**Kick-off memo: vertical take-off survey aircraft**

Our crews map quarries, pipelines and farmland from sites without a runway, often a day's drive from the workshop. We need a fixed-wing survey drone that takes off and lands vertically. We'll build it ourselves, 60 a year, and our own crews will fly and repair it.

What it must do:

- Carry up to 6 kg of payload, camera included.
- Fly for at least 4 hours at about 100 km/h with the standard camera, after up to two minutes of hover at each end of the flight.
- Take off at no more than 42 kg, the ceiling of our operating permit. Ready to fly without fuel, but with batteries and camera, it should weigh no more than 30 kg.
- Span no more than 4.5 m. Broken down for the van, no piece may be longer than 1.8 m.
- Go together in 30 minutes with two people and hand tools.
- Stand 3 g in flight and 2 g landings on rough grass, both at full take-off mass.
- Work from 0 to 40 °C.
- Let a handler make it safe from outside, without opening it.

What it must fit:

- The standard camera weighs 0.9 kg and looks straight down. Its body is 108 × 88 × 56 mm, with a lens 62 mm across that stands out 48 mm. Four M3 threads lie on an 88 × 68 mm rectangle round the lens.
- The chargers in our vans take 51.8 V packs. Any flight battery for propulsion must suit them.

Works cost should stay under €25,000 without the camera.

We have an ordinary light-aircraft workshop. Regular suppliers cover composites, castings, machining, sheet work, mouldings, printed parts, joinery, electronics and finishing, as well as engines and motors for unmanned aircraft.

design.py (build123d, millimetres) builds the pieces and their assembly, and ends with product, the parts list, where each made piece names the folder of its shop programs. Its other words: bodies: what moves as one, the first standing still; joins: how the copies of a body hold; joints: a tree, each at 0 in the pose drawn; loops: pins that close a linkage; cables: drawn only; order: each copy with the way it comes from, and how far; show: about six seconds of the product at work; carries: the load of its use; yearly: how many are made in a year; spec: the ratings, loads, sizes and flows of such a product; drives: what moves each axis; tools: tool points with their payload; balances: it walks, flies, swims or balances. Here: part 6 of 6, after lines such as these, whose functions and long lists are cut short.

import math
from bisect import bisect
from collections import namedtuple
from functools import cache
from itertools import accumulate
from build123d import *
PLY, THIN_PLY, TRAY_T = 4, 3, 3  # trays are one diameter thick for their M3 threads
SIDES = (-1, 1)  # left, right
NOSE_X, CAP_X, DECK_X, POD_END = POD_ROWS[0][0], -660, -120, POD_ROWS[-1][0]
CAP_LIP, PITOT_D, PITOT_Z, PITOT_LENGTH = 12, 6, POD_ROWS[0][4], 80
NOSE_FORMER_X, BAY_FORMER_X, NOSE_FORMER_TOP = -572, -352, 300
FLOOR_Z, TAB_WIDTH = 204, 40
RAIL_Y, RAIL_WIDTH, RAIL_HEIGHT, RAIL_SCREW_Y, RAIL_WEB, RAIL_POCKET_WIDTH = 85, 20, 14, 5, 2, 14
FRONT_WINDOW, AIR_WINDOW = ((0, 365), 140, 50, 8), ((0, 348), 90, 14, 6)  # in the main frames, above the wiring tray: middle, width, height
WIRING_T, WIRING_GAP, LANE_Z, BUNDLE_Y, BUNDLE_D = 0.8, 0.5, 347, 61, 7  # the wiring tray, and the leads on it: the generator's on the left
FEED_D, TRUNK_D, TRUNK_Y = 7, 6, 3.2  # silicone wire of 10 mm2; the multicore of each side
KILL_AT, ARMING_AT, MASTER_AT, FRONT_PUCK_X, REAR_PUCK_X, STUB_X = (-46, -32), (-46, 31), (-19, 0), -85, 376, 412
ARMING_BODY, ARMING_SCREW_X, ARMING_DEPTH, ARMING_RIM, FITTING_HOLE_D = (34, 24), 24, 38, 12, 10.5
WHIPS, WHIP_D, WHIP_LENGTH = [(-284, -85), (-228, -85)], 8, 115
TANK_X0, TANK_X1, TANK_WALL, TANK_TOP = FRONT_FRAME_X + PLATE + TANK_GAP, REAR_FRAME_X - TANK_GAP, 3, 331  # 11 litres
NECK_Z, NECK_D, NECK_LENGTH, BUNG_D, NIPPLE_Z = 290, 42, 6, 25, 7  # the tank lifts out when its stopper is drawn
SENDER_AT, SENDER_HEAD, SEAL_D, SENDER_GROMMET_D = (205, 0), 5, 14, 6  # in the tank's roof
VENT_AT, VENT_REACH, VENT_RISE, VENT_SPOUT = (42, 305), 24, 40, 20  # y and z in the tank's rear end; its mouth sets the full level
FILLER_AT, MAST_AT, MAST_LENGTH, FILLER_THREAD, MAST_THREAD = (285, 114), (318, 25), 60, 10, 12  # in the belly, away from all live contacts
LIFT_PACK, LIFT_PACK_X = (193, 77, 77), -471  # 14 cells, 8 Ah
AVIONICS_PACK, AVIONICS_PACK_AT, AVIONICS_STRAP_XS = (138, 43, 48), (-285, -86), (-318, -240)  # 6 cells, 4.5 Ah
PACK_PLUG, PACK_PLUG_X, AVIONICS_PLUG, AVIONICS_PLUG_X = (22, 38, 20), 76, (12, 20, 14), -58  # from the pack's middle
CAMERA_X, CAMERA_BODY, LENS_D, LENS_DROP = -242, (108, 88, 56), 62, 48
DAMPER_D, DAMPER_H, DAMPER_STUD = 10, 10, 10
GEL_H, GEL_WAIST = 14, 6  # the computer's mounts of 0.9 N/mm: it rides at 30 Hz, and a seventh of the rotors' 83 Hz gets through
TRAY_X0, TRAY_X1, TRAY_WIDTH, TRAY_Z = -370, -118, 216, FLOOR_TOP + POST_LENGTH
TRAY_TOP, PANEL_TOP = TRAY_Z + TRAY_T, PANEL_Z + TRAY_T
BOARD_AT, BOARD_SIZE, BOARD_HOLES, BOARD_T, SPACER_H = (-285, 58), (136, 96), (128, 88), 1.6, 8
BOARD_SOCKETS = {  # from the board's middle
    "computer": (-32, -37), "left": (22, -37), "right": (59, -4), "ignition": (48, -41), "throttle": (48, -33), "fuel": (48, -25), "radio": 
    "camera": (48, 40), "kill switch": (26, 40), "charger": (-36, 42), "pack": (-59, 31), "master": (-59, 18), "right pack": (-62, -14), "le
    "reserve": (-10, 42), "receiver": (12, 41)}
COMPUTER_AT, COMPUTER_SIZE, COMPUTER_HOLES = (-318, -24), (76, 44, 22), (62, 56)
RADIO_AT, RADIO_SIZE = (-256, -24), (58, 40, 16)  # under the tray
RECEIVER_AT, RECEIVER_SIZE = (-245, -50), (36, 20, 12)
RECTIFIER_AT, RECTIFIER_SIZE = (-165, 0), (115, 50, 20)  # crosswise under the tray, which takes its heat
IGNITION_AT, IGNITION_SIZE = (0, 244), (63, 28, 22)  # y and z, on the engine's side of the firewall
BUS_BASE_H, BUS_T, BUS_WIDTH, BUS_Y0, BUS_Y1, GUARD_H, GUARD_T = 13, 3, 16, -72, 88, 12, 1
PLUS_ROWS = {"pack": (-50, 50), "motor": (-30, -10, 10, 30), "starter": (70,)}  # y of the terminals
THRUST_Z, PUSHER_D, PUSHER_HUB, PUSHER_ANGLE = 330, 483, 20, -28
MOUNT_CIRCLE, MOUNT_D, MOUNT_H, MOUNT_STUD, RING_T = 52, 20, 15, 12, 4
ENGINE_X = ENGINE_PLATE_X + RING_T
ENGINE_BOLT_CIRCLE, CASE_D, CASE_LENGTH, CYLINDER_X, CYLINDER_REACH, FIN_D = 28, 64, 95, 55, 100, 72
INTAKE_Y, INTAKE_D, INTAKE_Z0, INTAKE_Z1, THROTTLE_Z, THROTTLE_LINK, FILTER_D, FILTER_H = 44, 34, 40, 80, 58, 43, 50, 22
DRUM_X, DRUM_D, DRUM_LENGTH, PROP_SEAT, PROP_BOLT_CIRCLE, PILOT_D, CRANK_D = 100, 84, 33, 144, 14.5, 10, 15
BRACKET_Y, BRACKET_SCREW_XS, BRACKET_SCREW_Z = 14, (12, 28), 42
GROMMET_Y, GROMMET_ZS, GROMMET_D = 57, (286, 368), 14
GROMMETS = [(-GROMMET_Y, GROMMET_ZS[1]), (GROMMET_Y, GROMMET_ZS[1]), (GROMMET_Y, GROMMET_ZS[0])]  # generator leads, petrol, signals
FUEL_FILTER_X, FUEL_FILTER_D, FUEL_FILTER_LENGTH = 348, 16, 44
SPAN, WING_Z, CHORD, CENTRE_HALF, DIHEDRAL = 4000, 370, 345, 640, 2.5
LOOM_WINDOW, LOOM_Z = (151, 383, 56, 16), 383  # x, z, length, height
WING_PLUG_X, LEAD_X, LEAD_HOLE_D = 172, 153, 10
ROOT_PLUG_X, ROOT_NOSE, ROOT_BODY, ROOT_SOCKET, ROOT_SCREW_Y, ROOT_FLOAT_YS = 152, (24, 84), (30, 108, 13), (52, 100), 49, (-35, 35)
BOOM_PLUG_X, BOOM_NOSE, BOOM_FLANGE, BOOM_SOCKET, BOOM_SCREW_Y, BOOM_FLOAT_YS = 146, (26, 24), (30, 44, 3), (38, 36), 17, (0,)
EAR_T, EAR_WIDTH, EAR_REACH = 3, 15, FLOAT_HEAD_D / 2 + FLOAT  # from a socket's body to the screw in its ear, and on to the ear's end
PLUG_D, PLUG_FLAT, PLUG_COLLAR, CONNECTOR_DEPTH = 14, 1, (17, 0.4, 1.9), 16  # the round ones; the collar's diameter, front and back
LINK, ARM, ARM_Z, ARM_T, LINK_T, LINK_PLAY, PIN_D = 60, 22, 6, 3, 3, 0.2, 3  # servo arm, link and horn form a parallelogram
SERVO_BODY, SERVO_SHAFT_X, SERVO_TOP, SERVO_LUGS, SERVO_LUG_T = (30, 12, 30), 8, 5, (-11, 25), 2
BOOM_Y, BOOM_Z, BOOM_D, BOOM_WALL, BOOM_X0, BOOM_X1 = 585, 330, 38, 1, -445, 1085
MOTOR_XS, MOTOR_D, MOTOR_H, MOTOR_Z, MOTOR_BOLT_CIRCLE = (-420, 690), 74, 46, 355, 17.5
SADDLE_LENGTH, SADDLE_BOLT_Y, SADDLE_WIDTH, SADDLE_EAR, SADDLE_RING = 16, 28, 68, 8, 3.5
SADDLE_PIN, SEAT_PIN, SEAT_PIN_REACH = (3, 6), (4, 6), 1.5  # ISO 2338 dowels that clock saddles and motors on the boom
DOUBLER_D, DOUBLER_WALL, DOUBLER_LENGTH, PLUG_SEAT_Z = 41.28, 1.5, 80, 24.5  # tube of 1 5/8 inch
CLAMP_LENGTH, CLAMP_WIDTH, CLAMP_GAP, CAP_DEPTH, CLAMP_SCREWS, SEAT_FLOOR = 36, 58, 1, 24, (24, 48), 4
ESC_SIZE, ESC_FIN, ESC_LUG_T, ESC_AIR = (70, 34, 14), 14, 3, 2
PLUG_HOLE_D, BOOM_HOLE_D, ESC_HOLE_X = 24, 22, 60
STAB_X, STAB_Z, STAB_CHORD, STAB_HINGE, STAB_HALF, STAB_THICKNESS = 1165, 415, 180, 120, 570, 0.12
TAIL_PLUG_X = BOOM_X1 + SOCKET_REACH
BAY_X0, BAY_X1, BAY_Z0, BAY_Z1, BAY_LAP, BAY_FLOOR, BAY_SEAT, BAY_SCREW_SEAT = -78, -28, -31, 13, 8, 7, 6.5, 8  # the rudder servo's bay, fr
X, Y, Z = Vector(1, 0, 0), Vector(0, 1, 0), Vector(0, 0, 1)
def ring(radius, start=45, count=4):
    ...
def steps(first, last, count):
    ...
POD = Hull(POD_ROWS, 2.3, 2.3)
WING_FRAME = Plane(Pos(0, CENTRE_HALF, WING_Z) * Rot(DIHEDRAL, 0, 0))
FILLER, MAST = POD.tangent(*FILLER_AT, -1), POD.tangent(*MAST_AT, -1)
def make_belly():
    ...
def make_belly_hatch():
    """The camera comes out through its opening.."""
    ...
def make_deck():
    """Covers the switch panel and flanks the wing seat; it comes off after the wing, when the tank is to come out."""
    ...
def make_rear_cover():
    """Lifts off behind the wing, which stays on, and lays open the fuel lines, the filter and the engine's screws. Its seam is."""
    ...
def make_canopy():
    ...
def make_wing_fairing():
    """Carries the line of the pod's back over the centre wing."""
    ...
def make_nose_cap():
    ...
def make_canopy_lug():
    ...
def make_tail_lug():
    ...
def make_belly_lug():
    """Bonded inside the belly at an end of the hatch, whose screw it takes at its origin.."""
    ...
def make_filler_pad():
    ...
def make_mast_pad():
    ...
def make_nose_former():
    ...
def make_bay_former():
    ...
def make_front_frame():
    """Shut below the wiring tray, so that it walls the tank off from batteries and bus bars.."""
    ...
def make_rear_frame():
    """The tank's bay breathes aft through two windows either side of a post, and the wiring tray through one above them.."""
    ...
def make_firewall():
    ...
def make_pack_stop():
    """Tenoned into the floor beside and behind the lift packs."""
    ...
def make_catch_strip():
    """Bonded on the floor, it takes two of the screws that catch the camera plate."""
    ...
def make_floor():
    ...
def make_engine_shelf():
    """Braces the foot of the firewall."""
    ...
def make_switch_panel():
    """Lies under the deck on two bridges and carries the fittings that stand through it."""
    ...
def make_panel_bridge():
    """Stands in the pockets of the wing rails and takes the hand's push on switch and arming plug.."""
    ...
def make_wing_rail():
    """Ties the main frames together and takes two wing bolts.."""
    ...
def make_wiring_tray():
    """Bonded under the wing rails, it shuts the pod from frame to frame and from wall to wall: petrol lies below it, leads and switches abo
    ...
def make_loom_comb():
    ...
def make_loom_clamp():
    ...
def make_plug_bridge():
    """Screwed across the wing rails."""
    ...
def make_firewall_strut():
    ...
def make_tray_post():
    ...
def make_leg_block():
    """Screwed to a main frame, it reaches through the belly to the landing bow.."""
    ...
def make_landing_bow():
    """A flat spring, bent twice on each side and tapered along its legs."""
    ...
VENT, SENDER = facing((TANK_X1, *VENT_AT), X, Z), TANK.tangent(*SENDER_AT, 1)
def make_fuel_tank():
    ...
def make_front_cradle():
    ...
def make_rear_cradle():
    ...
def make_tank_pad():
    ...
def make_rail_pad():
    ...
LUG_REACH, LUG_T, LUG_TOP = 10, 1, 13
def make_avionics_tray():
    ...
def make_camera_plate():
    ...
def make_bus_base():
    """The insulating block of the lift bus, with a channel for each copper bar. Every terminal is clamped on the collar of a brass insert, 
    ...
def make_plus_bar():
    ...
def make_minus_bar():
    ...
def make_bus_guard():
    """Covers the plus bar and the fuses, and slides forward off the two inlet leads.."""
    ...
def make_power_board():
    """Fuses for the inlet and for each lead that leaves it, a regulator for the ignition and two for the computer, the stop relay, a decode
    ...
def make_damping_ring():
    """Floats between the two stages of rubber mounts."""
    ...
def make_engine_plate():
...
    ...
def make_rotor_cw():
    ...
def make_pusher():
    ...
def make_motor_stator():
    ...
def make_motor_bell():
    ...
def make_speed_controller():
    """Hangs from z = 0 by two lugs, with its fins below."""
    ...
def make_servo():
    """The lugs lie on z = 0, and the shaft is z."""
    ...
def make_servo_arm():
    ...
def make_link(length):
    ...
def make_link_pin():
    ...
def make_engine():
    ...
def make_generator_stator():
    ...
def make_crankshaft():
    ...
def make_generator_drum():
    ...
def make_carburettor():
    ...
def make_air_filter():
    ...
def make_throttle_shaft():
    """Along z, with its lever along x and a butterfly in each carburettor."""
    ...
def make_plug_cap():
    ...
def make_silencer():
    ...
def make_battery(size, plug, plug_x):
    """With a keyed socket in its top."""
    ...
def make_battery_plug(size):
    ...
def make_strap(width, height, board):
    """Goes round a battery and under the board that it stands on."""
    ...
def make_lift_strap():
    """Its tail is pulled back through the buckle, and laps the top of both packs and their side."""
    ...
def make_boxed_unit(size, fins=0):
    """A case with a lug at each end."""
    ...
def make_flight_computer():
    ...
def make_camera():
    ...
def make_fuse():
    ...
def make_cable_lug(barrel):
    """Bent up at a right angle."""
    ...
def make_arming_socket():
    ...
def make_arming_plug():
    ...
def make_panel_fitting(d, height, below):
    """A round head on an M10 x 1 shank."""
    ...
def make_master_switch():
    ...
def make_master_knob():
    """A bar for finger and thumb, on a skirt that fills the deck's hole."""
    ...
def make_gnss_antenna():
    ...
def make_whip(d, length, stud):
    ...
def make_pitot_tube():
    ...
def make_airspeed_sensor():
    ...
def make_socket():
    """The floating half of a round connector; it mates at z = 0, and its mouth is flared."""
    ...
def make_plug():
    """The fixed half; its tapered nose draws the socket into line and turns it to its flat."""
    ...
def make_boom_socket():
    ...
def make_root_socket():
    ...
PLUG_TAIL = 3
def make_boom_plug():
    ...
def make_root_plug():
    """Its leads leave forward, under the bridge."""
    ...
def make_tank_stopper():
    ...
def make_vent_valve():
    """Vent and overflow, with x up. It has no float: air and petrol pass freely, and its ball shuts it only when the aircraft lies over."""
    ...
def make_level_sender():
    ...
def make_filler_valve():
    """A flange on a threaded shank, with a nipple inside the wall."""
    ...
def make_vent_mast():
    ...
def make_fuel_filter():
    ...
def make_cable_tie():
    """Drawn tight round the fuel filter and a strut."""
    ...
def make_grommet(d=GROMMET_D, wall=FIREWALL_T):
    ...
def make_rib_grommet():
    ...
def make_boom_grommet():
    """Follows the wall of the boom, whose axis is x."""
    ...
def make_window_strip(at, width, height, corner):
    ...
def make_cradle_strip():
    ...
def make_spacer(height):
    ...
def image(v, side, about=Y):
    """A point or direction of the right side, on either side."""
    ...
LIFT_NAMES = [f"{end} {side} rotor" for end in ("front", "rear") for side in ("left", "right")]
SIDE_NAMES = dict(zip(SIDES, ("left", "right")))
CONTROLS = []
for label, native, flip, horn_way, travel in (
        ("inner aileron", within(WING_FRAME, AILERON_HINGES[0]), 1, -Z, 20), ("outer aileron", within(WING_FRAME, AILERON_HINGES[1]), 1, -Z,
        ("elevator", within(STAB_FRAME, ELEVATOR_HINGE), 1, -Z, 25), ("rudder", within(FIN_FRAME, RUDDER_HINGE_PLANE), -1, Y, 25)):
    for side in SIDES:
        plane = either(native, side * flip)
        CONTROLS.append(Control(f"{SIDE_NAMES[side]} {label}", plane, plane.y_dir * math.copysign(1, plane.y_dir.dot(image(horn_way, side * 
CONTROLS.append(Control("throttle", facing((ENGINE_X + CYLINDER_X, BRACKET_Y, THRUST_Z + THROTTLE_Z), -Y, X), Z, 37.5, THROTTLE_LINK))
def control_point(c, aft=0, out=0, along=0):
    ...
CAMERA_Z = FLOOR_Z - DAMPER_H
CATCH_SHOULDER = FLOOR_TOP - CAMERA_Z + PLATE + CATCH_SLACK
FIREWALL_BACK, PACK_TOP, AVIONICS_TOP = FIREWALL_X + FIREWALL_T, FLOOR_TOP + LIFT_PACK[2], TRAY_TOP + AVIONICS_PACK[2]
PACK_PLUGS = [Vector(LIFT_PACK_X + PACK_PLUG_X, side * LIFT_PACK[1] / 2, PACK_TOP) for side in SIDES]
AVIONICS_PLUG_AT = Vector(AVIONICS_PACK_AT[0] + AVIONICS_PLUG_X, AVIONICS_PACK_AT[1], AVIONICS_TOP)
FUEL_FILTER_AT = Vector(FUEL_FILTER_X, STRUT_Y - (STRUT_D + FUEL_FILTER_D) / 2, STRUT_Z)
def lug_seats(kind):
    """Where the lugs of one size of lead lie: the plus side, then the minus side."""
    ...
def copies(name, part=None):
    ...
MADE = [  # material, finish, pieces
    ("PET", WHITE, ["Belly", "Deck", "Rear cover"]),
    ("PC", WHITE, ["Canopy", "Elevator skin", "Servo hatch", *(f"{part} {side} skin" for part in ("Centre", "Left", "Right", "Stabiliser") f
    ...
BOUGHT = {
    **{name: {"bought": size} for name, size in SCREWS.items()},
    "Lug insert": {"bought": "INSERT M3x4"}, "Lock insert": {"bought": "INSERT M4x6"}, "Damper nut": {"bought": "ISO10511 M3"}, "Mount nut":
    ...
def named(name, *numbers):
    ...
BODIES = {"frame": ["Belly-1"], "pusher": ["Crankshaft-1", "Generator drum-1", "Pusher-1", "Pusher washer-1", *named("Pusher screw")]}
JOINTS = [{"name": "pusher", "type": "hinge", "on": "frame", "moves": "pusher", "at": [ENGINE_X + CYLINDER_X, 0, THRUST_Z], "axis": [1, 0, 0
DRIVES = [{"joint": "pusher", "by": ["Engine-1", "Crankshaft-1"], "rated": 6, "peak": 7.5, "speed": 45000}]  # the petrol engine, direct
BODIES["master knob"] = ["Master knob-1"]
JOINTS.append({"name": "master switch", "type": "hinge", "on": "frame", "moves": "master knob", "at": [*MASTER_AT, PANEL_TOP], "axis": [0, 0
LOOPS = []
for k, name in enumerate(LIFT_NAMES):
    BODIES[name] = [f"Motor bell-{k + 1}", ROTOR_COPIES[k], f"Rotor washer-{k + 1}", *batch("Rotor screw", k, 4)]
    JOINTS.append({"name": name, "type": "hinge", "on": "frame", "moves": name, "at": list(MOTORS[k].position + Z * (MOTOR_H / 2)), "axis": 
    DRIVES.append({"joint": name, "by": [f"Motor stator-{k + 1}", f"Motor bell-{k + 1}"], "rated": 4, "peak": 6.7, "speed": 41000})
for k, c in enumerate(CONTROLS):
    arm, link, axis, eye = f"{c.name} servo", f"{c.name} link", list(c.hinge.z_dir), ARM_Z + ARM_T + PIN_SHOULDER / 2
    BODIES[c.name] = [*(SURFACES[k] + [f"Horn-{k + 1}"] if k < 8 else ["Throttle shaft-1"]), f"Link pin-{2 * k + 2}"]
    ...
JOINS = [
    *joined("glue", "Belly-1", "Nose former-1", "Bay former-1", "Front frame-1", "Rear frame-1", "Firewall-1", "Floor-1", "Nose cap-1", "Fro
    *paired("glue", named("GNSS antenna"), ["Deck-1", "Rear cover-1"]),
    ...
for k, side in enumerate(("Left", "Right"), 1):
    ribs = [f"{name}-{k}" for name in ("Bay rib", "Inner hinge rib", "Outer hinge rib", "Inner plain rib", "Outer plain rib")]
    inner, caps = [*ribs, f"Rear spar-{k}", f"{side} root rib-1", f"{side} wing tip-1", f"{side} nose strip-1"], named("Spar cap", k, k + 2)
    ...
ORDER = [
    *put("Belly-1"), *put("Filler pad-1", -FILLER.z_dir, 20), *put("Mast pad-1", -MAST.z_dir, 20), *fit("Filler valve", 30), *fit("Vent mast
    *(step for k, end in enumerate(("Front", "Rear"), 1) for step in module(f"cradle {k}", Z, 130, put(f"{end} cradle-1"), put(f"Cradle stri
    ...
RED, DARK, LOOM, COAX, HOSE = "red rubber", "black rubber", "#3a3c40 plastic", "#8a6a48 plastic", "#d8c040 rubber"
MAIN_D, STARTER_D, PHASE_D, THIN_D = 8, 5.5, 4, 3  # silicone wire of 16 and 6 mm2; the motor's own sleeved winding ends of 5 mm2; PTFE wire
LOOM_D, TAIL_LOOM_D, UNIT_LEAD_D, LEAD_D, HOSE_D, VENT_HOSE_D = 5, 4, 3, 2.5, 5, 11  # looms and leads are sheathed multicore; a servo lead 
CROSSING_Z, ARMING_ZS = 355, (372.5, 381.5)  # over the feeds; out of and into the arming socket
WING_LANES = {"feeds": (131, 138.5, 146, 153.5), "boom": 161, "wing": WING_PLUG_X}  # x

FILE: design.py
AFT_LANES = {name: (BUNDLE_Y + y, LANE_Z + z) for name, (y, z) in zip(("fuel", "throttle", "ignition", "stub", "puck"), ring(2.2, 180, 5))}  # y and z, in the right bundle
WAVES, WAVE = 9, 23  # the leads of the centre wing lie in waves, whose slack lets a socket be drawn down through the skin
BOARD_TOP, COMPUTER_TOP, UNDER_TRAY_Z, TRAY_SIDE = TRAY_TOP + SPACER_H + BOARD_T, TRAY_TOP + GEL_H + COMPUTER_SIZE[2] / 2, TRAY_Z - 10, TRAY_WIDTH / 2 + 8
NIPPLE_X, CARB_X = TANK_X1 + NECK_LENGTH + 16, ENGINE_X + CYLINDER_X


def cable(d, finish, *corners, side=1, bend=5):
    """A run through these corners, or its image on the left; each corner is rounded to `bend` diameters, or as widely as its legs allow."""
    points = [image(corner, side) for corner in corners]
    legs = [b - a for a, b in zip(points, points[1:])]
    turns = [0, *(math.tan(math.radians(a.get_angle(b)) / 2) for a, b in zip(legs, legs[1:])), 0]
    widest = [(leg.length - 0.5) / max(a + b, 0.01) for leg, a, b in zip(legs, turns, turns[1:])]
    through = [(points[0], legs[0])]
    for k, corner in enumerate(points[1:-1]):
        a, b, radius = legs[k].normalized(), legs[k + 1].normalized(), min(bend * d, *widest[k:k + 2])
        reach = radius * turns[k + 1]
        middle = [(corner + (b - a).normalized() * (math.hypot(radius, reach) - radius), a + b)] if turns[k + 1] > 0.2 else []
        through += [(corner - a * reach, a), *middle, (corner + b * reach, b)]
    through.append((points[-1], legs[-1]))
    return {"d": d, "finish": finish, "through": [["frame", [round(v, 2) for v in point], [round(v, 4) for v in way.normalized()]] for point, way in through]}


def up(x, y, z0, z1):
    return (x, y, z0), (x, y, z1)


def from_board(socket, z, shift=(0, 0)):
    return up(*(a + b + c for a, b, c in zip(BOARD_AT, BOARD_SOCKETS[socket], shift)), BOARD_TOP, z)


def through_firewall(k, dy, dz, x0, x1):
    y, z = GROMMETS[k]
    return (x0, y + dy, z + dz), (x1, y + dy, z + dz)


def from_lug(seat, z):
    return up(seat.X + LUG_REACH, seat.Y, seat.Z + LUG_TOP, z)


def aft_lane(name, x0, x1):
    """Through the clamps of the wiring tray."""
    return [(x, *AFT_LANES[name]) for x in (x0, x1)]


def lift_supply():
    """Plus and minus of each pack, and of each motor, run side by side."""
    low, high = ARMING_ZS
    pack, motor, starter = map(lug_seats, PLUS_ROWS)
    cables = []
    for k, (side, plug) in enumerate(zip(SIDES, PACK_PLUGS)):
        arming = lambda z: [(x, ARMING_AT[1] + side * 4.5, z) for x in (-122, ARMING_AT[0] - ARMING_BODY[0] / 2)]
        from_plug = lambda y, z: up(plug.X, plug.Y + side * y, plug.Z + PACK_PLUG[2], z)
        cables += [
            cable(MAIN_D, RED, *from_plug(-3, high), (-250, plug.Y - side * 3, high), *arming(high)),
            cable(MAIN_D, RED, *from_lug(pack[k], low), *arming(low)),
            cable(MAIN_D, DARK, *from_plug(6, high), (-250, plug.Y + side * 6, high), *from_lug(pack[k + 2], high)[::-1]),
            cable(LEAD_D, LOOM, *from_plug(-12, 335), *from_board(f"{SIDE_NAMES[side]} pack", 335)[::-1])]
    for k, seat in enumerate(motor):
        cables.append(cable(FEED_D, RED if k < 4 else DARK, *from_lug(seat, LANE_Z), (ROOT_PLUG_X - ROOT_BODY[0] / 2, seat.Y, LANE_Z), bend=3))
    for seat, finish, x in zip(starter, (RED, DARK), (-177, -150)):
        cables.append(cable(STARTER_D, finish, *from_lug(seat, LANE_Z - 2), *up(x, TRAY_SIDE + 6, LANE_Z - 2, UNDER_TRAY_Z - 3), (x, RECTIFIER_SIZE[0] / 2, UNDER_TRAY_Z - 3)))
    return cables


def wing_cables(side):
    first, last = RAIL_Y, BOOM_Y - SADDLE_BOLT_Y
    crests = [(y, LOOM_Z + (-1) ** k * WAVE * (1 if 0 < k < WAVES - 1 else 0.6)) for k, y in enumerate(steps(first, last, 2 * WAVES)[1::2])]
    along_span = lambda x, end: [(x, y, z) for y, z in ((ROOT_SOCKET[1] / 2, LOOM_Z), (first, LOOM_Z), *crests, (last - 3, LOOM_Z), (end, LOOM_Z))]
    socket_y, lane_y, past_ear = BOOM_Y - BOOM_SOCKET[1] / 2, side * TRUNK_Y, BOOM_PLUG_X + BOOM_SOCKET[0] / 2 + 2 * EAR_REACH + LOOM_D
    holes = [WING_FRAME.from_local_coords(lead_hole(rib)) for rib in (BAY_RIB, HINGE_RIBS[0], PLAIN_RIBS[0])]
    plug = Vector(WING_PLUG_X, CENTRE_HALF + CONNECTOR_DEPTH, LOOM_Z)
    cables = [
        cable(TRUNK_D, LOOM, *from_board(SIDE_NAMES[side], LANE_Z), (-212 if side > 0 else -230, lane_y, LANE_Z), (ROOT_PLUG_X - ROOT_BODY[0] / 2, lane_y, LANE_Z)),
        *(cable(FEED_D, finish, *along_span(x, socket_y), side=side, bend=8) for x, finish in zip(WING_LANES["feeds"], 2 * (RED, DARK))),
        cable(LOOM_D, LOOM, *along_span(WING_LANES["boom"], socket_y), side=side, bend=8),
        cable(LOOM_D, LOOM, *along_span(WING_LANES["wing"], last)[:-2], (past_ear, last, LOOM_Z), (past_ear, BOOM_Y + 10, LOOM_Z),
              *((WING_PLUG_X, CENTRE_HALF - CONNECTOR_DEPTH - step, LOOM_Z) for step in (8, 0)), side=side, bend=8)]
    for servo, passes, shift in ((CONTROLS[1], holes[:1], X * 1.6), (CONTROLS[3], holes, X * -1.6)):
        way = [plug, plug + Y * 20, *(hole + servo.hinge.z_dir * step for hole in passes for step in (-15, 15))]
        cables.append(cable(UNIT_LEAD_D, LOOM, *(point + shift for point in way), *(control_point(servo, 7 - LINK, 0, SERVO_TOP - SERVO_BODY[2] - step) for step in (25, 0)), side=side))
    return cables


def boom_cables(side):
    point = lambda x, y, z: Vector(x, BOOM_Y + y, BOOM_Z + z)
    plug_z, esc_z, pair = PLUG_SEAT_Z - PLUG_TAIL, -CAP_DEPTH - ESC_SIZE[2] / 2, FEED_D / 2 + 0.1
    runs = []
    for motor_x, way in zip(MOTOR_XS, SIDES):
        for d, finish, y, rise in ((FEED_D, RED, pair, 0), (FEED_D, DARK, -pair, 0), (LEAD_D, LOOM, 0, 3.3)):
            to_esc = [(BOOM_PLUG_X + way * (pair + rise), plug_z), (BOOM_PLUG_X + way * (pair + rise), rise - 6), (motor_x - way * (ESC_HOLE_X + 12.5 - 0.45 * rise), rise - 6),
                      (motor_x - way * (ESC_HOLE_X - 11.5 - 0.45 * rise), esc_z + rise), (motor_x - way * ESC_SIZE[0] / 2, esc_z + rise)]
            runs.append((d, finish, [point(u, y, w) for u, w in to_esc]))
        for x, y in ((20.5, 19), (24.7, 14), (28.9, 7)):
            runs.append((PHASE_D, DARK, [point(motor_x + way * x, v, w) for v, w in ((ESC_SIZE[1] / 2, esc_z), (31, esc_z), (31, 2), (y, SEAT_TOP))]))
    runs.append((TAIL_LOOM_D, LOOM, [point(*corner) for corner in ((BOOM_PLUG_X, 8, plug_z), (BOOM_PLUG_X, 8, 0), (BOOM_PLUG_X + 30, 11, 2), (900, 11, 2), (1000, 0, 0), (TAIL_PLUG_X - CONNECTOR_DEPTH, 0, 0))]))
    plug_x, hole_x, rudder = TAIL_PLUG_X + CONNECTOR_DEPTH, STAB_HINGE_X - LINK + 12, CONTROLS[7]
    runs.append((UNIT_LEAD_D, LOOM, [point(plug_x, 0, 2), point(plug_x + 20, 0, 2), *(control_point(rudder, aft, 0, along) for aft, along in ((-106, 75), (-97, BAY_Z0 + 8), (-LINK - SERVO_SHAFT_X, BAY_Z0 + 8)))]))
    runs.append((UNIT_LEAD_D, LOOM, [point(plug_x, 0, -2), point(1190, 0, -2), point(hole_x, 0, 55), (hole_x, BOOM_Y, STAB_Z), control_point(CONTROLS[5], 12 - LINK, 0, SERVO_TOP - SERVO_BODY[2])]))
    return [cable(d, finish, *corners, side=side, bend=10 if d == LEAD_D else 5) for d, finish, corners in runs]


def avionics_cables():
    under = lambda x, depth: POD.crown(x).offset(-depth).origin
    sensor_z, rectifier_x, radio_y = COMPUTER_TOP - 5, RECTIFIER_AT[0] - RECTIFIER_SIZE[1] / 2, RADIO_AT[1] - RADIO_SIZE[1] / 2
    receiver_top = TRAY_TOP + RECEIVER_SIZE[2]
    cables = [
        cable(LOOM_D, LOOM, *from_board("computer", 344), *up(-347, -10, 344, COMPUTER_TOP)),
        cable(UNIT_LEAD_D, LOOM, *from_board("reserve", 336), *up(-290, -10, 336, COMPUTER_TOP)),
        cable(UNIT_LEAD_D, LOOM, *from_board("receiver", 324), (-274, -16, 324), *up(RECEIVER_AT[0] - 10, RECEIVER_AT[1], 324, receiver_top)),
        cable(UNIT_LEAD_D, LOOM, *from_board("radio", 330), *up(RADIO_AT[0] + 6, RADIO_AT[1] + 6, 330, TRAY_Z)),
        cable(UNIT_LEAD_D, LOOM, *from_board("camera", 328), *up(CAMERA_X, TRAY_SIDE + 2, 328, 232), (CAMERA_X, CAMERA_BODY[1] / 2, 232)),
        cable(UNIT_LEAD_D, LOOM, *from_board("starter", 334), *up(-210, TRAY_SIDE, 334, UNDER_TRAY_Z), (-210, 40, UNDER_TRAY_Z), (rectifier_x, 40, UNDER_TRAY_Z)),
        cable(UNIT_LEAD_D, LOOM, *from_board("kill switch", 359), (-215, KILL_AT[1], 359), *up(*KILL_AT, 359, PANEL_TOP - 24)),
        *(cable(LEAD_D, COAX, *up(x, y, FLOOR_Z + 11, UNDER_TRAY_Z + 2), (x + shift, radio_y, UNDER_TRAY_Z + 2)) for (x, y), shift in zip(WHIPS, (8, -8))),
        cable(LEAD_D, LOOM, under(FRONT_PUCK_X, 5.8), (FRONT_PUCK_X, -46, 366), (-160, -28, 363), *up(-292, -28, 363, COMPUTER_TOP)),
        cable(LEAD_D, LOOM, under(REAR_PUCK_X, 5.8), (REAR_PUCK_X - 3, 10, 364), *aft_lane("puck", 340, -196), (-212, 36, CROSSING_Z), (-230, -39, CROSSING_Z), *up(-285, -39, 349, COMPUTER_TOP)),
        cable(LEAD_D, COAX, under(STUB_X, 8.9), (STUB_X - 4, 8, 360), *aft_lane("stub", 362, -204), (-220, 40, CROSSING_Z), *up(RECEIVER_AT[0] + 10, RECEIVER_AT[1], 349, receiver_top)),
        cable(LEAD_D, LOOM, *up(NOSE_FORMER_X - 7, 0, PITOT_Z + 21, sensor_z), (-500, -8, sensor_z), (COMPUTER_AT[0] - COMPUTER_SIZE[0] / 2, -8, sensor_z)),
        cable(4, "clear", (NOSE_X + 26, 0, PITOT_Z), (-690, 0, PITOT_Z), (-620, 0, PITOT_Z + 10), (NOSE_FORMER_X - 14, 0, PITOT_Z + 10))]  # the pitot and static hoses as one
    for k, finish in zip(SIDES, (DARK, RED)):
        step = 2.5 * k
        cables += [
            cable(THIN_D, finish, *up(AVIONICS_PLUG_AT.X, AVIONICS_PLUG_AT.Y + step, AVIONICS_TOP + AVIONICS_PLUG[2], 370 - 0.8 * step), *from_board("pack", 370 - 0.8 * step, (0, -step))[::-1]),
            cable(THIN_D, RED, *from_board("master", 363, (0, step)), (-260, step, 363), *up(MASTER_AT[0], MASTER_AT[1] + step, 363, PANEL_TOP - 16)),
            cable(THIN_D, finish, *from_board("charger", 328, (step, 0)), *up(-321 + step, TRAY_SIDE + 3, 328, UNDER_TRAY_Z), (-321 + step, 24 + step, UNDER_TRAY_Z), (rectifier_x, 24 + step, UNDER_TRAY_Z))]
    return cables


def engine_cables():
    """Each fuel hose is wired onto its nipples; the wires are left out."""
    def from_socket(name, x, z, end):
        return *from_board(name, z), (x, AFT_LANES[name][0], z), *aft_lane(name, x + 22, end)
    nipple = lambda k: [(x, 0, NECK_Z + k * NIPPLE_Z) for x in (NIPPLE_X, NIPPLE_X + 22)]
    inside = lambda plane, run: [plane.offset(-18 - step).origin for step in (0, run)]
    fuel_filter = lambda way: [FUEL_FILTER_AT + X * (way * (FUEL_FILTER_LENGTH / 2 + x)) for x in (0, 20)]
    spout = [VENT.from_local_coords((VENT_RISE, 0, VENT_REACH + VENT_SPOUT + x)) for x in (0, 56)]
    pump_z, servo_z, box_x, box_z = THRUST_Z + THROTTLE_Z - 3, THRUST_Z + THROTTLE_Z, FIREWALL_BACK + IGNITION_SIZE[2], IGNITION_AT[1]
    cables = [
        cable(LEAD_D, LOOM, *from_socket("ignition", -226, 342, 272), (284, BUNDLE_Y, GROMMET_ZS[0] - 2), *through_firewall(2, -2, -2, 405, 441), (441, 25, 272), (441, 25, box_z + IGNITION_SIZE[1] / 2)),
        cable(LEAD_D, LOOM, *from_socket("throttle", -196, 338, 276), (288, BUNDLE_Y, GROMMET_ZS[0] + 2), *through_firewall(2, 2, 2, 405, 458), (486, 72, 345), (486, 58, servo_z), (486, BRACKET_Y + SERVO_BODY[2] - SERVO_TOP, servo_z)),
        cable(LEAD_D, LOOM, *from_socket("fuel", -226, 338, 182), (SENDER_AT[0], 30, CROSSING_Z), *up(*SENDER_AT, CROSSING_Z, TANK_TOP + SENDER_HEAD)),
        cable(LEAD_D, LOOM, (box_x, 8, box_z), (484, 8, box_z), (492, 18, 290), (ENGINE_X + 36, 21, THRUST_Z - 24)),  # crank and head temperature sensors
        *(cable(HOSE_D, DARK, (box_x, 22, box_z), (474, 22, box_z), (474, CYLINDER_REACH + 13, 285), *((x, CYLINDER_REACH + 13, THRUST_Z) for x in (474, CARB_X - 23)), side=side) for side in SIDES),
        cable(HOSE_D, HOSE, *inside(FILLER, 45), (NIPPLE_X + 40, 10, NECK_Z - 20), *nipple(-1)[::-1]),
        cable(VENT_HOSE_D, HOSE, *spout, *inside(MAST, 45)[::-1]),  # vent and overflow, 8 mm bore
        cable(HOSE_D, HOSE, *nipple(1), *fuel_filter(-1)[::-1]),
        cable(HOSE_D, HOSE, *fuel_filter(1), *through_firewall(1, 0, 0, 405, 470), (500, 76, pump_z), (CARB_X + 20, 76, pump_z), (CARB_X + 20, INTAKE_Y + 11, pump_z)),
        cable(HOSE_D, HOSE, *((CARB_X + 21, side * (INTAKE_Y - 11), pump_z) for side in SIDES))]
    for k, (dy, dz) in enumerate(ring(1.8, 210, 3)):  # the generator's phases, along the left of the wiring tray and over the crankcase
        lean, x = math.radians(28 - 10 * k), RECTIFIER_AT[0] + (4, -4, 0)[k]
        radial = lambda aft, r: (ENGINE_X + aft, -r * math.sin(lean), THRUST_Z + r * math.cos(lean))
        cables.append(cable(
            THIN_D, RED, (x, -RECTIFIER_SIZE[0] / 2, UNDER_TRAY_Z), *up(x, dy - TRAY_SIDE, UNDER_TRAY_Z, LANE_Z + dz),
            *((aft, dy - BUNDLE_Y, LANE_Z + dz) for aft in (x, 350)),
            *through_firewall(0, 1.4 * dy, 1.4 * dz, 400, 485 - 4 * k), radial(26, 43), radial(80, 42), radial(96, 29), radial(DRUM_X + 4, 29)))
    return cables


CABLES = lift_supply() + avionics_cables() + engine_cables() + [run for side in SIDES for run in wing_cables(side) + boom_cables(side)]


if __name__ == "__main__":
    assembly = Compound(children=[
        *copies("Belly", make_belly()),  # Belly
        *copies("Belly hatch", make_belly_hatch()),  # Belly hatch
        *copies("Deck", make_deck()),  # Deck
        *copies("Rear cover", make_rear_cover()),  # Rear cover
        *copies("Canopy", make_canopy()),  # Canopy
        *copies("Nose cap", make_nose_cap()),  # Nose cap
        *copies("Wing fairing", make_wing_fairing()),  # Wing fairing
        *copies("Fuel tank", make_fuel_tank()),  # Fuel tank
        *copies("Canopy lug", make_canopy_lug()),  # Canopy lug
        *copies("Tail lug", make_tail_lug()),  # Tail lug
        *copies("Belly lug", make_belly_lug()),  # Belly lug
        *copies("Lug insert", make_insert(3, 4)),  # Lug insert
        *copies("Canopy screw"),  # Canopy screw
        *copies("Canopy latch", make_latch()),  # Canopy latch
        *copies("Deck screw"),  # Deck screw
        *copies("Belly hatch screw"),  # Belly hatch screw
        *copies("Nose former", make_nose_former()),  # Nose former
        *copies("Bay former", make_bay_former()),  # Bay former
        *copies("Front frame", make_front_frame()),  # Front frame
        *copies("Rear frame", make_rear_frame()),  # Rear frame
        *copies("Firewall", make_firewall()),  # Firewall
        *copies("Floor", make_floor()),  # Floor
        *copies("Pack stop", make_pack_stop()),  # Pack stop
        *copies("Front cradle", make_front_cradle()),  # Front cradle
        *copies("Rear cradle", make_rear_cradle()),  # Rear cradle
        *copies("Cradle strip", make_cradle_strip()),  # Cradle strip
        *copies("Front window strip", make_window_strip(*FRONT_WINDOW)),  # Front window strip
        *copies("Wiring tray", make_wiring_tray()),  # Wiring tray
        *copies("Sender grommet", make_grommet(SENDER_GROMMET_D, WIRING_T)),  # Sender grommet
        *copies("Loom comb", make_loom_comb()),  # Loom comb
        *copies("Loom clamp", make_loom_clamp()),  # Loom clamp
        *copies("Loom screw"),  # Loom screw
        *copies("Panel bridge", make_panel_bridge()),  # Panel bridge
        *copies("Engine shelf", make_engine_shelf()),  # Engine shelf
        *copies("Switch panel", make_switch_panel()),  # Switch panel
        *copies("Wing rail", make_wing_rail()),  # Wing rail
        *copies("Rail screw"),  # Rail screw
        *copies("Plug bridge", make_plug_bridge()),  # Plug bridge
        *copies("Root plug", make_root_plug()),  # Root plug
        *copies("Bridge screw"),  # Bridge screw
        *copies("Firewall strut", make_firewall_strut()),  # Firewall strut
        *copies("Strut screw"),  # Strut screw
        *copies("Leg block", make_leg_block()),  # Leg block
        *copies("Leg screw"),  # Leg screw
        *copies("Landing bow", make_landing_bow()),  # Landing bow
        *copies("Bow screw"),  # Bow screw
        *copies("Foot", make_foot()),  # Foot
        *copies("Tank pad", make_tank_pad()),  # Tank pad
        *copies("Rail pad", make_rail_pad()),  # Rail pad
        *copies("Tank stopper", make_tank_stopper()),  # Tank stopper
        *copies("Vent valve", make_vent_valve()),  # Vent valve
        *copies("Level sender", make_level_sender()),  # Level sender
        *copies("Vent mast", make_vent_mast()),  # Vent mast
        *copies("Mast pad", make_mast_pad()),  # Mast pad
        *copies("Mast nut", make_nut(MAST_THREAD)),  # Mast nut
        *copies("Fuel filter", make_fuel_filter()),  # Fuel filter
        *copies("Cable tie", make_cable_tie()),  # Cable tie
        *copies("Grommet", make_grommet()),  # Grommet
        *copies("Pitot tube", make_pitot_tube()),  # Pitot tube
        *copies("Airspeed sensor", make_airspeed_sensor()),  # Airspeed sensor
        *copies("Kill switch", make_panel_fitting(22, 16, 24)),  # Kill switch
        *copies("Master switch", make_master_switch()),  # Master switch
        *copies("Master knob", make_master_knob()),  # Master knob
        *copies("Filler valve", make_filler_valve()),  # Filler valve
        *copies("Filler pad", make_filler_pad()),  # Filler pad
        *copies("Panel nut", make_nut(10)),  # Panel nut
        *copies("Arming socket", make_arming_socket()),  # Arming socket
        *copies("Arming plug", make_arming_plug()),  # Arming plug
        *copies("Socket screw"),  # Socket screw
        *copies("GNSS antenna", make_gnss_antenna()),  # GNSS antenna
        *copies("Stub antenna", make_whip(11, 36, 9)),  # Stub antenna
        *copies("Whip antenna", make_whip(WHIP_D, WHIP_LENGTH, 11)),  # Whip antenna
        *copies("Antenna nut", make_nut(6)),  # Antenna nut
        *copies("Lift pack", make_battery(LIFT_PACK, PACK_PLUG, PACK_PLUG_X)),  # Lift pack
        *copies("Pack plug", make_battery_plug(PACK_PLUG)),  # Pack plug
        *copies("Avionics pack", make_battery(AVIONICS_PACK, AVIONICS_PLUG, AVIONICS_PLUG_X)),  # Avionics pack
        *copies("Avionics plug", make_battery_plug(AVIONICS_PLUG)),  # Avionics plug
        *copies("Lift strap", make_lift_strap()),  # Lift strap
        *copies("Avionics strap", make_strap(*AVIONICS_PACK[1:], TRAY_T)),  # Avionics strap
        *copies("Damper", make_rubber_mount(DAMPER_D, DAMPER_H, 3, DAMPER_STUD)),  # Damper
        *copies("Gel mount", make_gel_mount()),  # Gel mount
        *copies("Damper nut", make_nut(3)),  # Damper nut
        *copies("Damper screw"),  # Damper screw
        *copies("Camera plate", make_camera_plate()),  # Camera plate
        *copies("Camera", make_camera()),  # Camera
        *copies("Camera screw"),  # Camera screw
        *copies("Catch strip", make_catch_strip()),  # Catch strip
        *copies("Catch screw", make_float_screw(CATCH_SHOULDER)),  # Catch screw
        *copies("Tray post", make_tray_post()),  # Tray post
        *copies("Post screw"),  # Post screw
        *copies("Avionics tray", make_avionics_tray()),  # Avionics tray
        *copies("Spacer", make_spacer(SPACER_H)),  # Spacer
        *copies("Power board", make_power_board()),  # Power board
        *copies("Board screw"),  # Board screw
        *copies("Flight computer", make_flight_computer()),  # Flight computer
        *copies("Radio", make_boxed_unit(RADIO_SIZE, 6)),  # Radio
        *copies("Receiver", make_boxed_unit(RECEIVER_SIZE)),  # Receiver
        *copies("Rectifier", make_boxed_unit(RECTIFIER_SIZE, 8)),  # Rectifier
        *copies("Ignition box", make_boxed_unit(IGNITION_SIZE)),  # Ignition box
        *copies("Unit screw"),  # Unit screw
        *copies("Ignition screw"),  # Ignition screw
        *copies("Bus base", make_bus_base()),  # Bus base
        *copies("Base screw"),  # Base screw
        *copies("Terminal insert", make_terminal_insert()),  # Terminal insert
        *copies("Plus bar", make_plus_bar()),  # Plus bar
        *copies("Minus bar", make_minus_bar()),  # Minus bar
        *copies("Lift fuse", make_fuse()),  # Lift fuse
        *copies("Starter fuse", make_fuse()),  # Starter fuse
        *copies("Pack lug", make_cable_lug(8.5)),  # Pack lug

        *copies("Cable lug", make_cable_lug(7)),  # Cable lug
        *copies("Starter lug", make_cable_lug(5.5)),  # Starter lug
        *copies("Bus screw", make_terminal_screw()),  # Bus screw
        *copies("Guard spacer", make_spacer(GUARD_H)),  # Guard spacer
        *copies("Bus guard", make_bus_guard()),  # Bus guard
        *copies("Guard screw"),  # Guard screw
        *copies("Rubber mount", make_rubber_mount(MOUNT_D, MOUNT_H, 5, MOUNT_STUD)),  # Rubber mount
        *copies("Mount screw"),  # Mount screw
        *copies("Mount nut", make_nut(5)),  # Mount nut
        *copies("Damping ring", make_damping_ring()),  # Damping ring
        *copies("Engine plate", make_engine_plate()),  # Engine plate
        *copies("Engine screw"),  # Engine screw
        *copies("Engine", make_engine()),  # Engine
        *copies("Generator stator", make_generator_stator()),  # Generator stator
        *copies("Silencer", make_silencer()),  # Silencer
        *copies("Crankshaft", make_crankshaft()),  # Crankshaft
        *copies("Generator drum", make_generator_drum()),  # Generator drum
        *copies("Carburettor", make_carburettor()),  # Carburettor
        *copies("Air filter", make_air_filter()),  # Air filter
        *copies("Plug cap", make_plug_cap()),  # Plug cap
        *copies("Silencer screw"),  # Silencer screw
        *copies("Throttle shaft", make_throttle_shaft()),  # Throttle shaft
        *copies("Throttle bracket", make_throttle_bracket()),  # Throttle bracket
        *copies("Bracket screw"),  # Bracket screw
        *copies("Pusher", make_pusher()),  # Pusher
        *copies("Pusher washer", make_pusher_washer()),  # Pusher washer
        *copies("Pusher screw"),  # Pusher screw
        *copies("Centre upper skin", make_centre_upper_skin()),  # Centre upper skin
        *copies("Centre lower skin", make_centre_lower_skin()),  # Centre lower skin
        *copies("Main tube", make_main_tube()),  # Main tube
        *copies("Rear tube", make_rear_tube()),  # Rear tube
        *copies("Pod rib", make_pod_rib()),  # Pod rib
        *copies("Boom rib", make_boom_rib()),  # Boom rib
        *copies("End rib", make_end_rib()),  # End rib
        *copies("Socket plate", make_socket_plate()),  # Socket plate
        *copies("Centre rib", make_centre_rib()),  # Centre rib
        *copies("Wing bolt"),  # Wing bolt
        *copies("Centre stringer", make_centre_stringer()),  # Centre stringer
        *copies("Centre nose strip", make_centre_nose_strip()),  # Centre nose strip
        *copies("Root socket", make_root_socket()),  # Root socket
        *copies("Root bridge", make_root_bridge()),  # Root bridge
        *copies("Boom socket", make_boom_socket()),  # Boom socket
        *copies("Socket bridge", make_socket_bridge()),  # Socket bridge
        *copies("Float screw", make_float_screw()),  # Float screw
        *copies("Wing bush", make_wing_bush()),  # Wing bush
        *copies("Pylon screw"),  # Pylon screw
        *copies("Socket", make_socket()),  # Socket
        *copies("Plug", make_plug()),  # Plug
        *copies("Left upper skin", make_left_upper_skin()),  # Left upper skin
        *copies("Left lower skin", make_left_lower_skin()),  # Left lower skin
        *copies("Left root rib", make_left_root_rib()),  # Left root rib
        *copies("Left wing tip", make_left_wing_tip()),  # Left wing tip
        *copies("Left inner aileron", make_left_inner_aileron()),  # Left inner aileron
        *copies("Left outer aileron", make_left_outer_aileron()),  # Left outer aileron
        *copies("Right upper skin", make_right_upper_skin()),  # Right upper skin
        *copies("Right lower skin", make_right_lower_skin()),  # Right lower skin
        *copies("Right root rib", make_right_root_rib()),  # Right root rib
        *copies("Right wing tip", make_right_wing_tip()),  # Right wing tip
        *copies("Right inner aileron", make_right_inner_aileron()),  # Right inner aileron
        *copies("Right outer aileron", make_right_outer_aileron()),  # Right outer aileron
        *copies("Joiner sleeve", make_joiner_sleeve()),  # Joiner sleeve
        *copies("Main spar", make_main_spar()),  # Main spar
        *copies("Rear spar", make_rear_spar()),  # Rear spar
        *copies("Spar cap", make_spar_cap()),  # Spar cap
        *copies("Outer stringer", make_outer_stringer()),  # Outer stringer
        *copies("Left nose strip", make_left_nose_strip()),  # Left nose strip
        *copies("Right nose strip", make_right_nose_strip()),  # Right nose strip
        *copies("Bay rib", make_bay_rib()),  # Bay rib
        *copies("Inner hinge rib", make_inner_hinge_rib()),  # Inner hinge rib
        *copies("Rib grommet", make_rib_grommet()),  # Rib grommet
        *copies("Outer hinge rib", make_outer_hinge_rib()),  # Outer hinge rib
        *copies("Inner plain rib", make_inner_plain_rib()),  # Inner plain rib
        *copies("Outer plain rib", make_outer_plain_rib()),  # Outer plain rib
        *copies("Aileron wire", make_aileron_wire()),  # Aileron wire
        *copies("Wire guide", make_wire_guide()),  # Wire guide
        *copies("Lock insert", make_insert(4, 6)),  # Lock insert
        *copies("Lock screw"),  # Lock screw
        *copies("Boom", make_boom()),  # Boom
        *copies("Boom doubler", make_boom_doubler()),  # Boom doubler
        *copies("Tail collar", make_tail_collar()),  # Tail collar
        *copies("Collar screw"),  # Collar screw
        *copies("Pylon nose", make_pylon_nose()),  # Pylon nose
        *copies("Pylon tail", make_pylon_tail()),  # Pylon tail
        *copies("Boom saddle", make_boom_saddle()),  # Boom saddle
        *copies("Boom bolt"),  # Boom bolt
        *copies("Saddle dowel", make_dowel(*SADDLE_PIN)),  # Saddle dowel
        *copies("Motor dowel", make_dowel(*SEAT_PIN)),  # Motor dowel
        *copies("Pylon insert", make_insert(4, 6)),  # Pylon insert
        *copies("Plug seat", make_plug_seat()),  # Plug seat
        *copies("Seat insert", make_insert(3, 4)),  # Seat insert
        *copies("Boom plug screw"),  # Boom plug screw
        *copies("Boom plug", make_boom_plug()),  # Boom plug
        *copies("Boom grommet", make_boom_grommet()),  # Boom grommet
        *copies("Boom bung", make_boom_bung()),  # Boom bung
        *copies("Motor seat", make_motor_seat()),  # Motor seat
        *copies("Clamp cap", make_clamp_cap()),  # Clamp cap
        *copies("Clamp screw"),  # Clamp screw
        *copies("Motor stator", make_motor_stator()),  # Motor stator
        *copies("Motor screw"),  # Motor screw
        *copies("Motor bell", make_motor_bell()),  # Motor bell
        *copies("Rotor CW", make_rotor_cw()),  # Rotor CW
        *copies("Rotor CCW", make_rotor_ccw()),  # Rotor CCW
        *copies("Rotor washer", make_rotor_washer()),  # Rotor washer
        *copies("Rotor screw"),  # Rotor screw
        *copies("Speed controller", make_speed_controller()),  # Speed controller
        *copies("Controller screw"),  # Controller screw
        *copies("Front fairing left", make_front_fairing_left()),  # Front fairing left
        *copies("Front fairing right", make_front_fairing_right()),  # Front fairing right
        *copies("Rear fairing left", make_rear_fairing_left()),  # Rear fairing left
        *copies("Rear fairing right", make_rear_fairing_right()),  # Rear fairing right
        *copies("Fairing screw"),  # Fairing screw
        *copies("Stabiliser upper skin", make_stabiliser_upper_skin()),  # Stabiliser upper skin
        *copies("Stabiliser lower skin", make_stabiliser_lower_skin()),  # Stabiliser lower skin
        *copies("Stabiliser front tube", make_stabiliser_front_tube()),  # Stabiliser front tube
        *copies("Stabiliser rear tube", make_stabiliser_rear_tube()),  # Stabiliser rear tube
        *copies("Tube plug", make_tube_plug()),  # Tube plug
        *copies("Stabiliser hinge rib", make_stabiliser_hinge_rib()),  # Stabiliser hinge rib
        *copies("Stabiliser rib", make_stabiliser_rib()),  # Stabiliser rib
        *copies("Stabiliser knuckle", make_stabiliser_knuckle()),  # Stabiliser knuckle
        *copies("Elevator guide", make_elevator_guide()),  # Elevator guide
        *copies("Elevator skin", make_elevator_skin()),  # Elevator skin
        *copies("Elevator root", make_elevator_root()),  # Elevator root
        *copies("Elevator end", make_elevator_end()),  # Elevator end
        *copies("Elevator wire", make_elevator_wire()),  # Elevator wire
        *copies("Left fin", make_left_fin()),  # Left fin
        *copies("Left rudder", make_left_rudder()),  # Left rudder
        *copies("Left fin hatch", make_left_fin_hatch()),  # Left fin hatch
        *copies("Right fin", make_right_fin()),  # Right fin
        *copies("Right rudder", make_right_rudder()),  # Right rudder
        *copies("Right fin hatch", make_right_fin_hatch()),  # Right fin hatch
        *copies("Ventral fin", make_ventral_fin()),  # Ventral fin
        *copies("Rudder wire", make_rudder_wire()),  # Rudder wire
        *copies("Wire stop screw"),  # Wire stop screw
        *copies("Hatch screw"),  # Hatch screw
        *copies("Fin screw"),  # Fin screw
        *copies("Tail screw"),  # Tail screw
        *copies("Servo", make_servo()),  # Servo
        *copies("Servo hatch", make_servo_hatch()),  # Servo hatch
        *copies("Hatch lug", make_hatch_lug()),  # Hatch lug
        *copies("Servo hatch screw"),  # Servo hatch screw
        *copies("Servo arm", make_servo_arm()),  # Servo arm
        *copies("Servo screw"),  # Servo screw
        *copies("Rudder servo screw"),  # Rudder servo screw
        *copies("Horn", make_horn()),  # Horn
        *copies("Link", make_link(LINK)),  # Link
        *copies("Throttle link", make_link(THROTTLE_LINK)),  # Throttle link
        *copies("Link pin", make_link_pin()),  # Link pin
    ])


def turning(lift, pusher):
    return {**{name: lift for name in LIFT_NAMES}, "pusher": pusher}


def steering(roll=0, pitch=0, yaw=0, throttle=0):
    """Servo angles; the hinge axes of the two sides are mirror images."""
    return dict(zip((f"{c.name} servo" for c in CONTROLS), (roll, roll, roll, roll, -pitch, pitch, yaw, yaw, throttle)))


product = {
    "name": "Hybrid VTOL survey drone",
    "yearly": 60,
    "pieces": {**{name: {"folder": name.lower().replace(" ", "_"), "material": material, "finish": finish} for material, finish, names in MADE for name in names}, **BOUGHT},
    "bodies": BODIES,
    "joins": JOINS,
    "joints": JOINTS,
    "loops": LOOPS,
    "drives": DRIVES,
    "balances": True,  # it flies
    "tools": [{"on": "Camera plate-1", "at": [CAMERA_X, 0, CAMERA_Z], "payload_kg": 6}],
    "carries": [{"on": ["Camera plate-1"], "newtons": 60}],
    # Rails
    #   51.8 V lift: two 14-cell 8 Ah packs in parallel, 150 A in a hover, 300 A in a climb and 480 A for a second at most; at that peak they give 43 V, and a motor needs 40 V and its winding's 3 V.
    #     Each pack carries half, by its own fuse, plug, 16 mm2 leads and circuit of the arming plug; pulling that plug cuts the lift drives and the starter.
    #     From the plus bar, each motor has its own 125 A fuse, pair of 10 mm2 leads and pair of 120 A pins (38 A in a hover, 75 A in a climb); the starter has a 60 A slow fuse and 6 mm2 for its 100 A of two seconds.
    #     In cruise the generator recharges the packs through the rectifier (500 W). The packs' boards warn, and never open in flight.
    #   22.2 V avionics: the 4.5 Ah pack, which the rectifier's charger keeps full, through the master switch and a 15 A fuse on the power board; 11.5 A with all nine servos stalled
    #   8 V for the ignition alone: a 5 A regulator on the power board, and a 2 A fuse
    #   5 V main: a 5 A regulator, for the computer's first input; the kill switch's lead has a 250 mA fuse, the level sender's a 62 mA fuse and 33 ohms, so that a fault at the tank gets 0.2 W at most
    #   5 V reserve: a 2 A regulator with its own fuse ahead of the 15 A one, for the computer's second input by a lead of its own, and for the receiver by a 500 mA fuse
    # Drives and sensors
    #   lift motors: each its speed controller, by three phase leads; signal, enable and telemetry in the loom of its side, through root plug and boom plug
    #   aileron servos: 22.2 V, each by its own 2 A fuse, and the flight computer's signal, through the loom of their side, root plug and wing plug
    #   elevator and rudder servos: likewise through root plug, boom plug and tail plug; throttle servo: likewise by its own lead
    #   engine: ignition box by two screened leads and a lead to the crank and head temperature sensors; started by its generator through the rectifier; the ignition holds it to 7500 rpm in a dive
    #   stop relay: passes the ignition's supply and the start signal only while the kill switch is out, the remote stop is off and the flight computer says run, so each can stop the engine
    #   kill switch: its second contact pulls the speed controllers' enable line low, which either 5 V rail holds up; a broken lead, a blown fuse or a dropped relay leaves the lift running
    #   remote stop: a channel of its own, from the receiver to a decoder on the power board, does what the kill switch does, without the flight computer; a lost link ends the receiver's pulses, and the decoder then keeps its last state, so that nothing stops and nothing restarts
    #   inputs of the flight computer: each lift pack's volts, amps and heat and the rectifier (CAN); the avionics volts; controller telemetry; engine speed and head temperature; fuel level;
    #     airspeed sensor; the 2.4 GHz receiver, which has the stub antenna; both GNSS pucks, of which the rear one gives the compass, 220 mm behind the nearest lift leads, which run in close pairs
    #   radio with its whips, and camera: 22.2 V, each by a 2 A fuse of its own, and signals from the board
    "cables": CABLES,
    "order": ORDER,
    "show": [
        {"move": {"master switch": 90}, "seconds": 0.3},
        {"move": steering(20, 25, 25, -37), "seconds": 0.7},
        {"move": steering(-20, -25, -25, -37), "seconds": 0.9},
        {"move": {**steering(throttle=-37), **turning(360, 360)}, "seconds": 0.7},
        {"move": turning(2160, 900), "seconds": 1.5, "steady": True},
        {"move": {**steering(pitch=10, throttle=37), **turning(3240, 2340)}, "seconds": 1.2, "steady": True},
        {"move": {**steering(12, 5, 8, 15), "pusher": 3780}, "seconds": 1, "steady": True},
        {"move": {**steering(), "pusher": 4680}, "seconds": 0.7, "steady": True}],
    "spec": {
        "grams": 30000, "size": [None, SPAN, None], "volts": 51.8,
        "loads": [  # a lift motor's full thrust, the pusher's static thrust, and an outer wing's share of 3 g
            *({"on": seat, "newtons": 210, "way": [0, 0, 1]} for seat in named("Motor seat", 1, 3)),
            {"on": "Engine plate-1", "newtons": 150, "way": [-1, 0, 0]},
            {"on": "Main spar-2", "newtons": 370, "way": [0, 0, 1], "at": list(WING_FRAME.from_local_coords((spar_x(525), 525, 10)))}],
        "work": [{"drive": f"{c.name} servo", "by": "motor", "out": c.name, "travel": 2 * c.travel, "newtons": 500, "rated": 1000} for c in CONTROLS[:8:2]]},
}
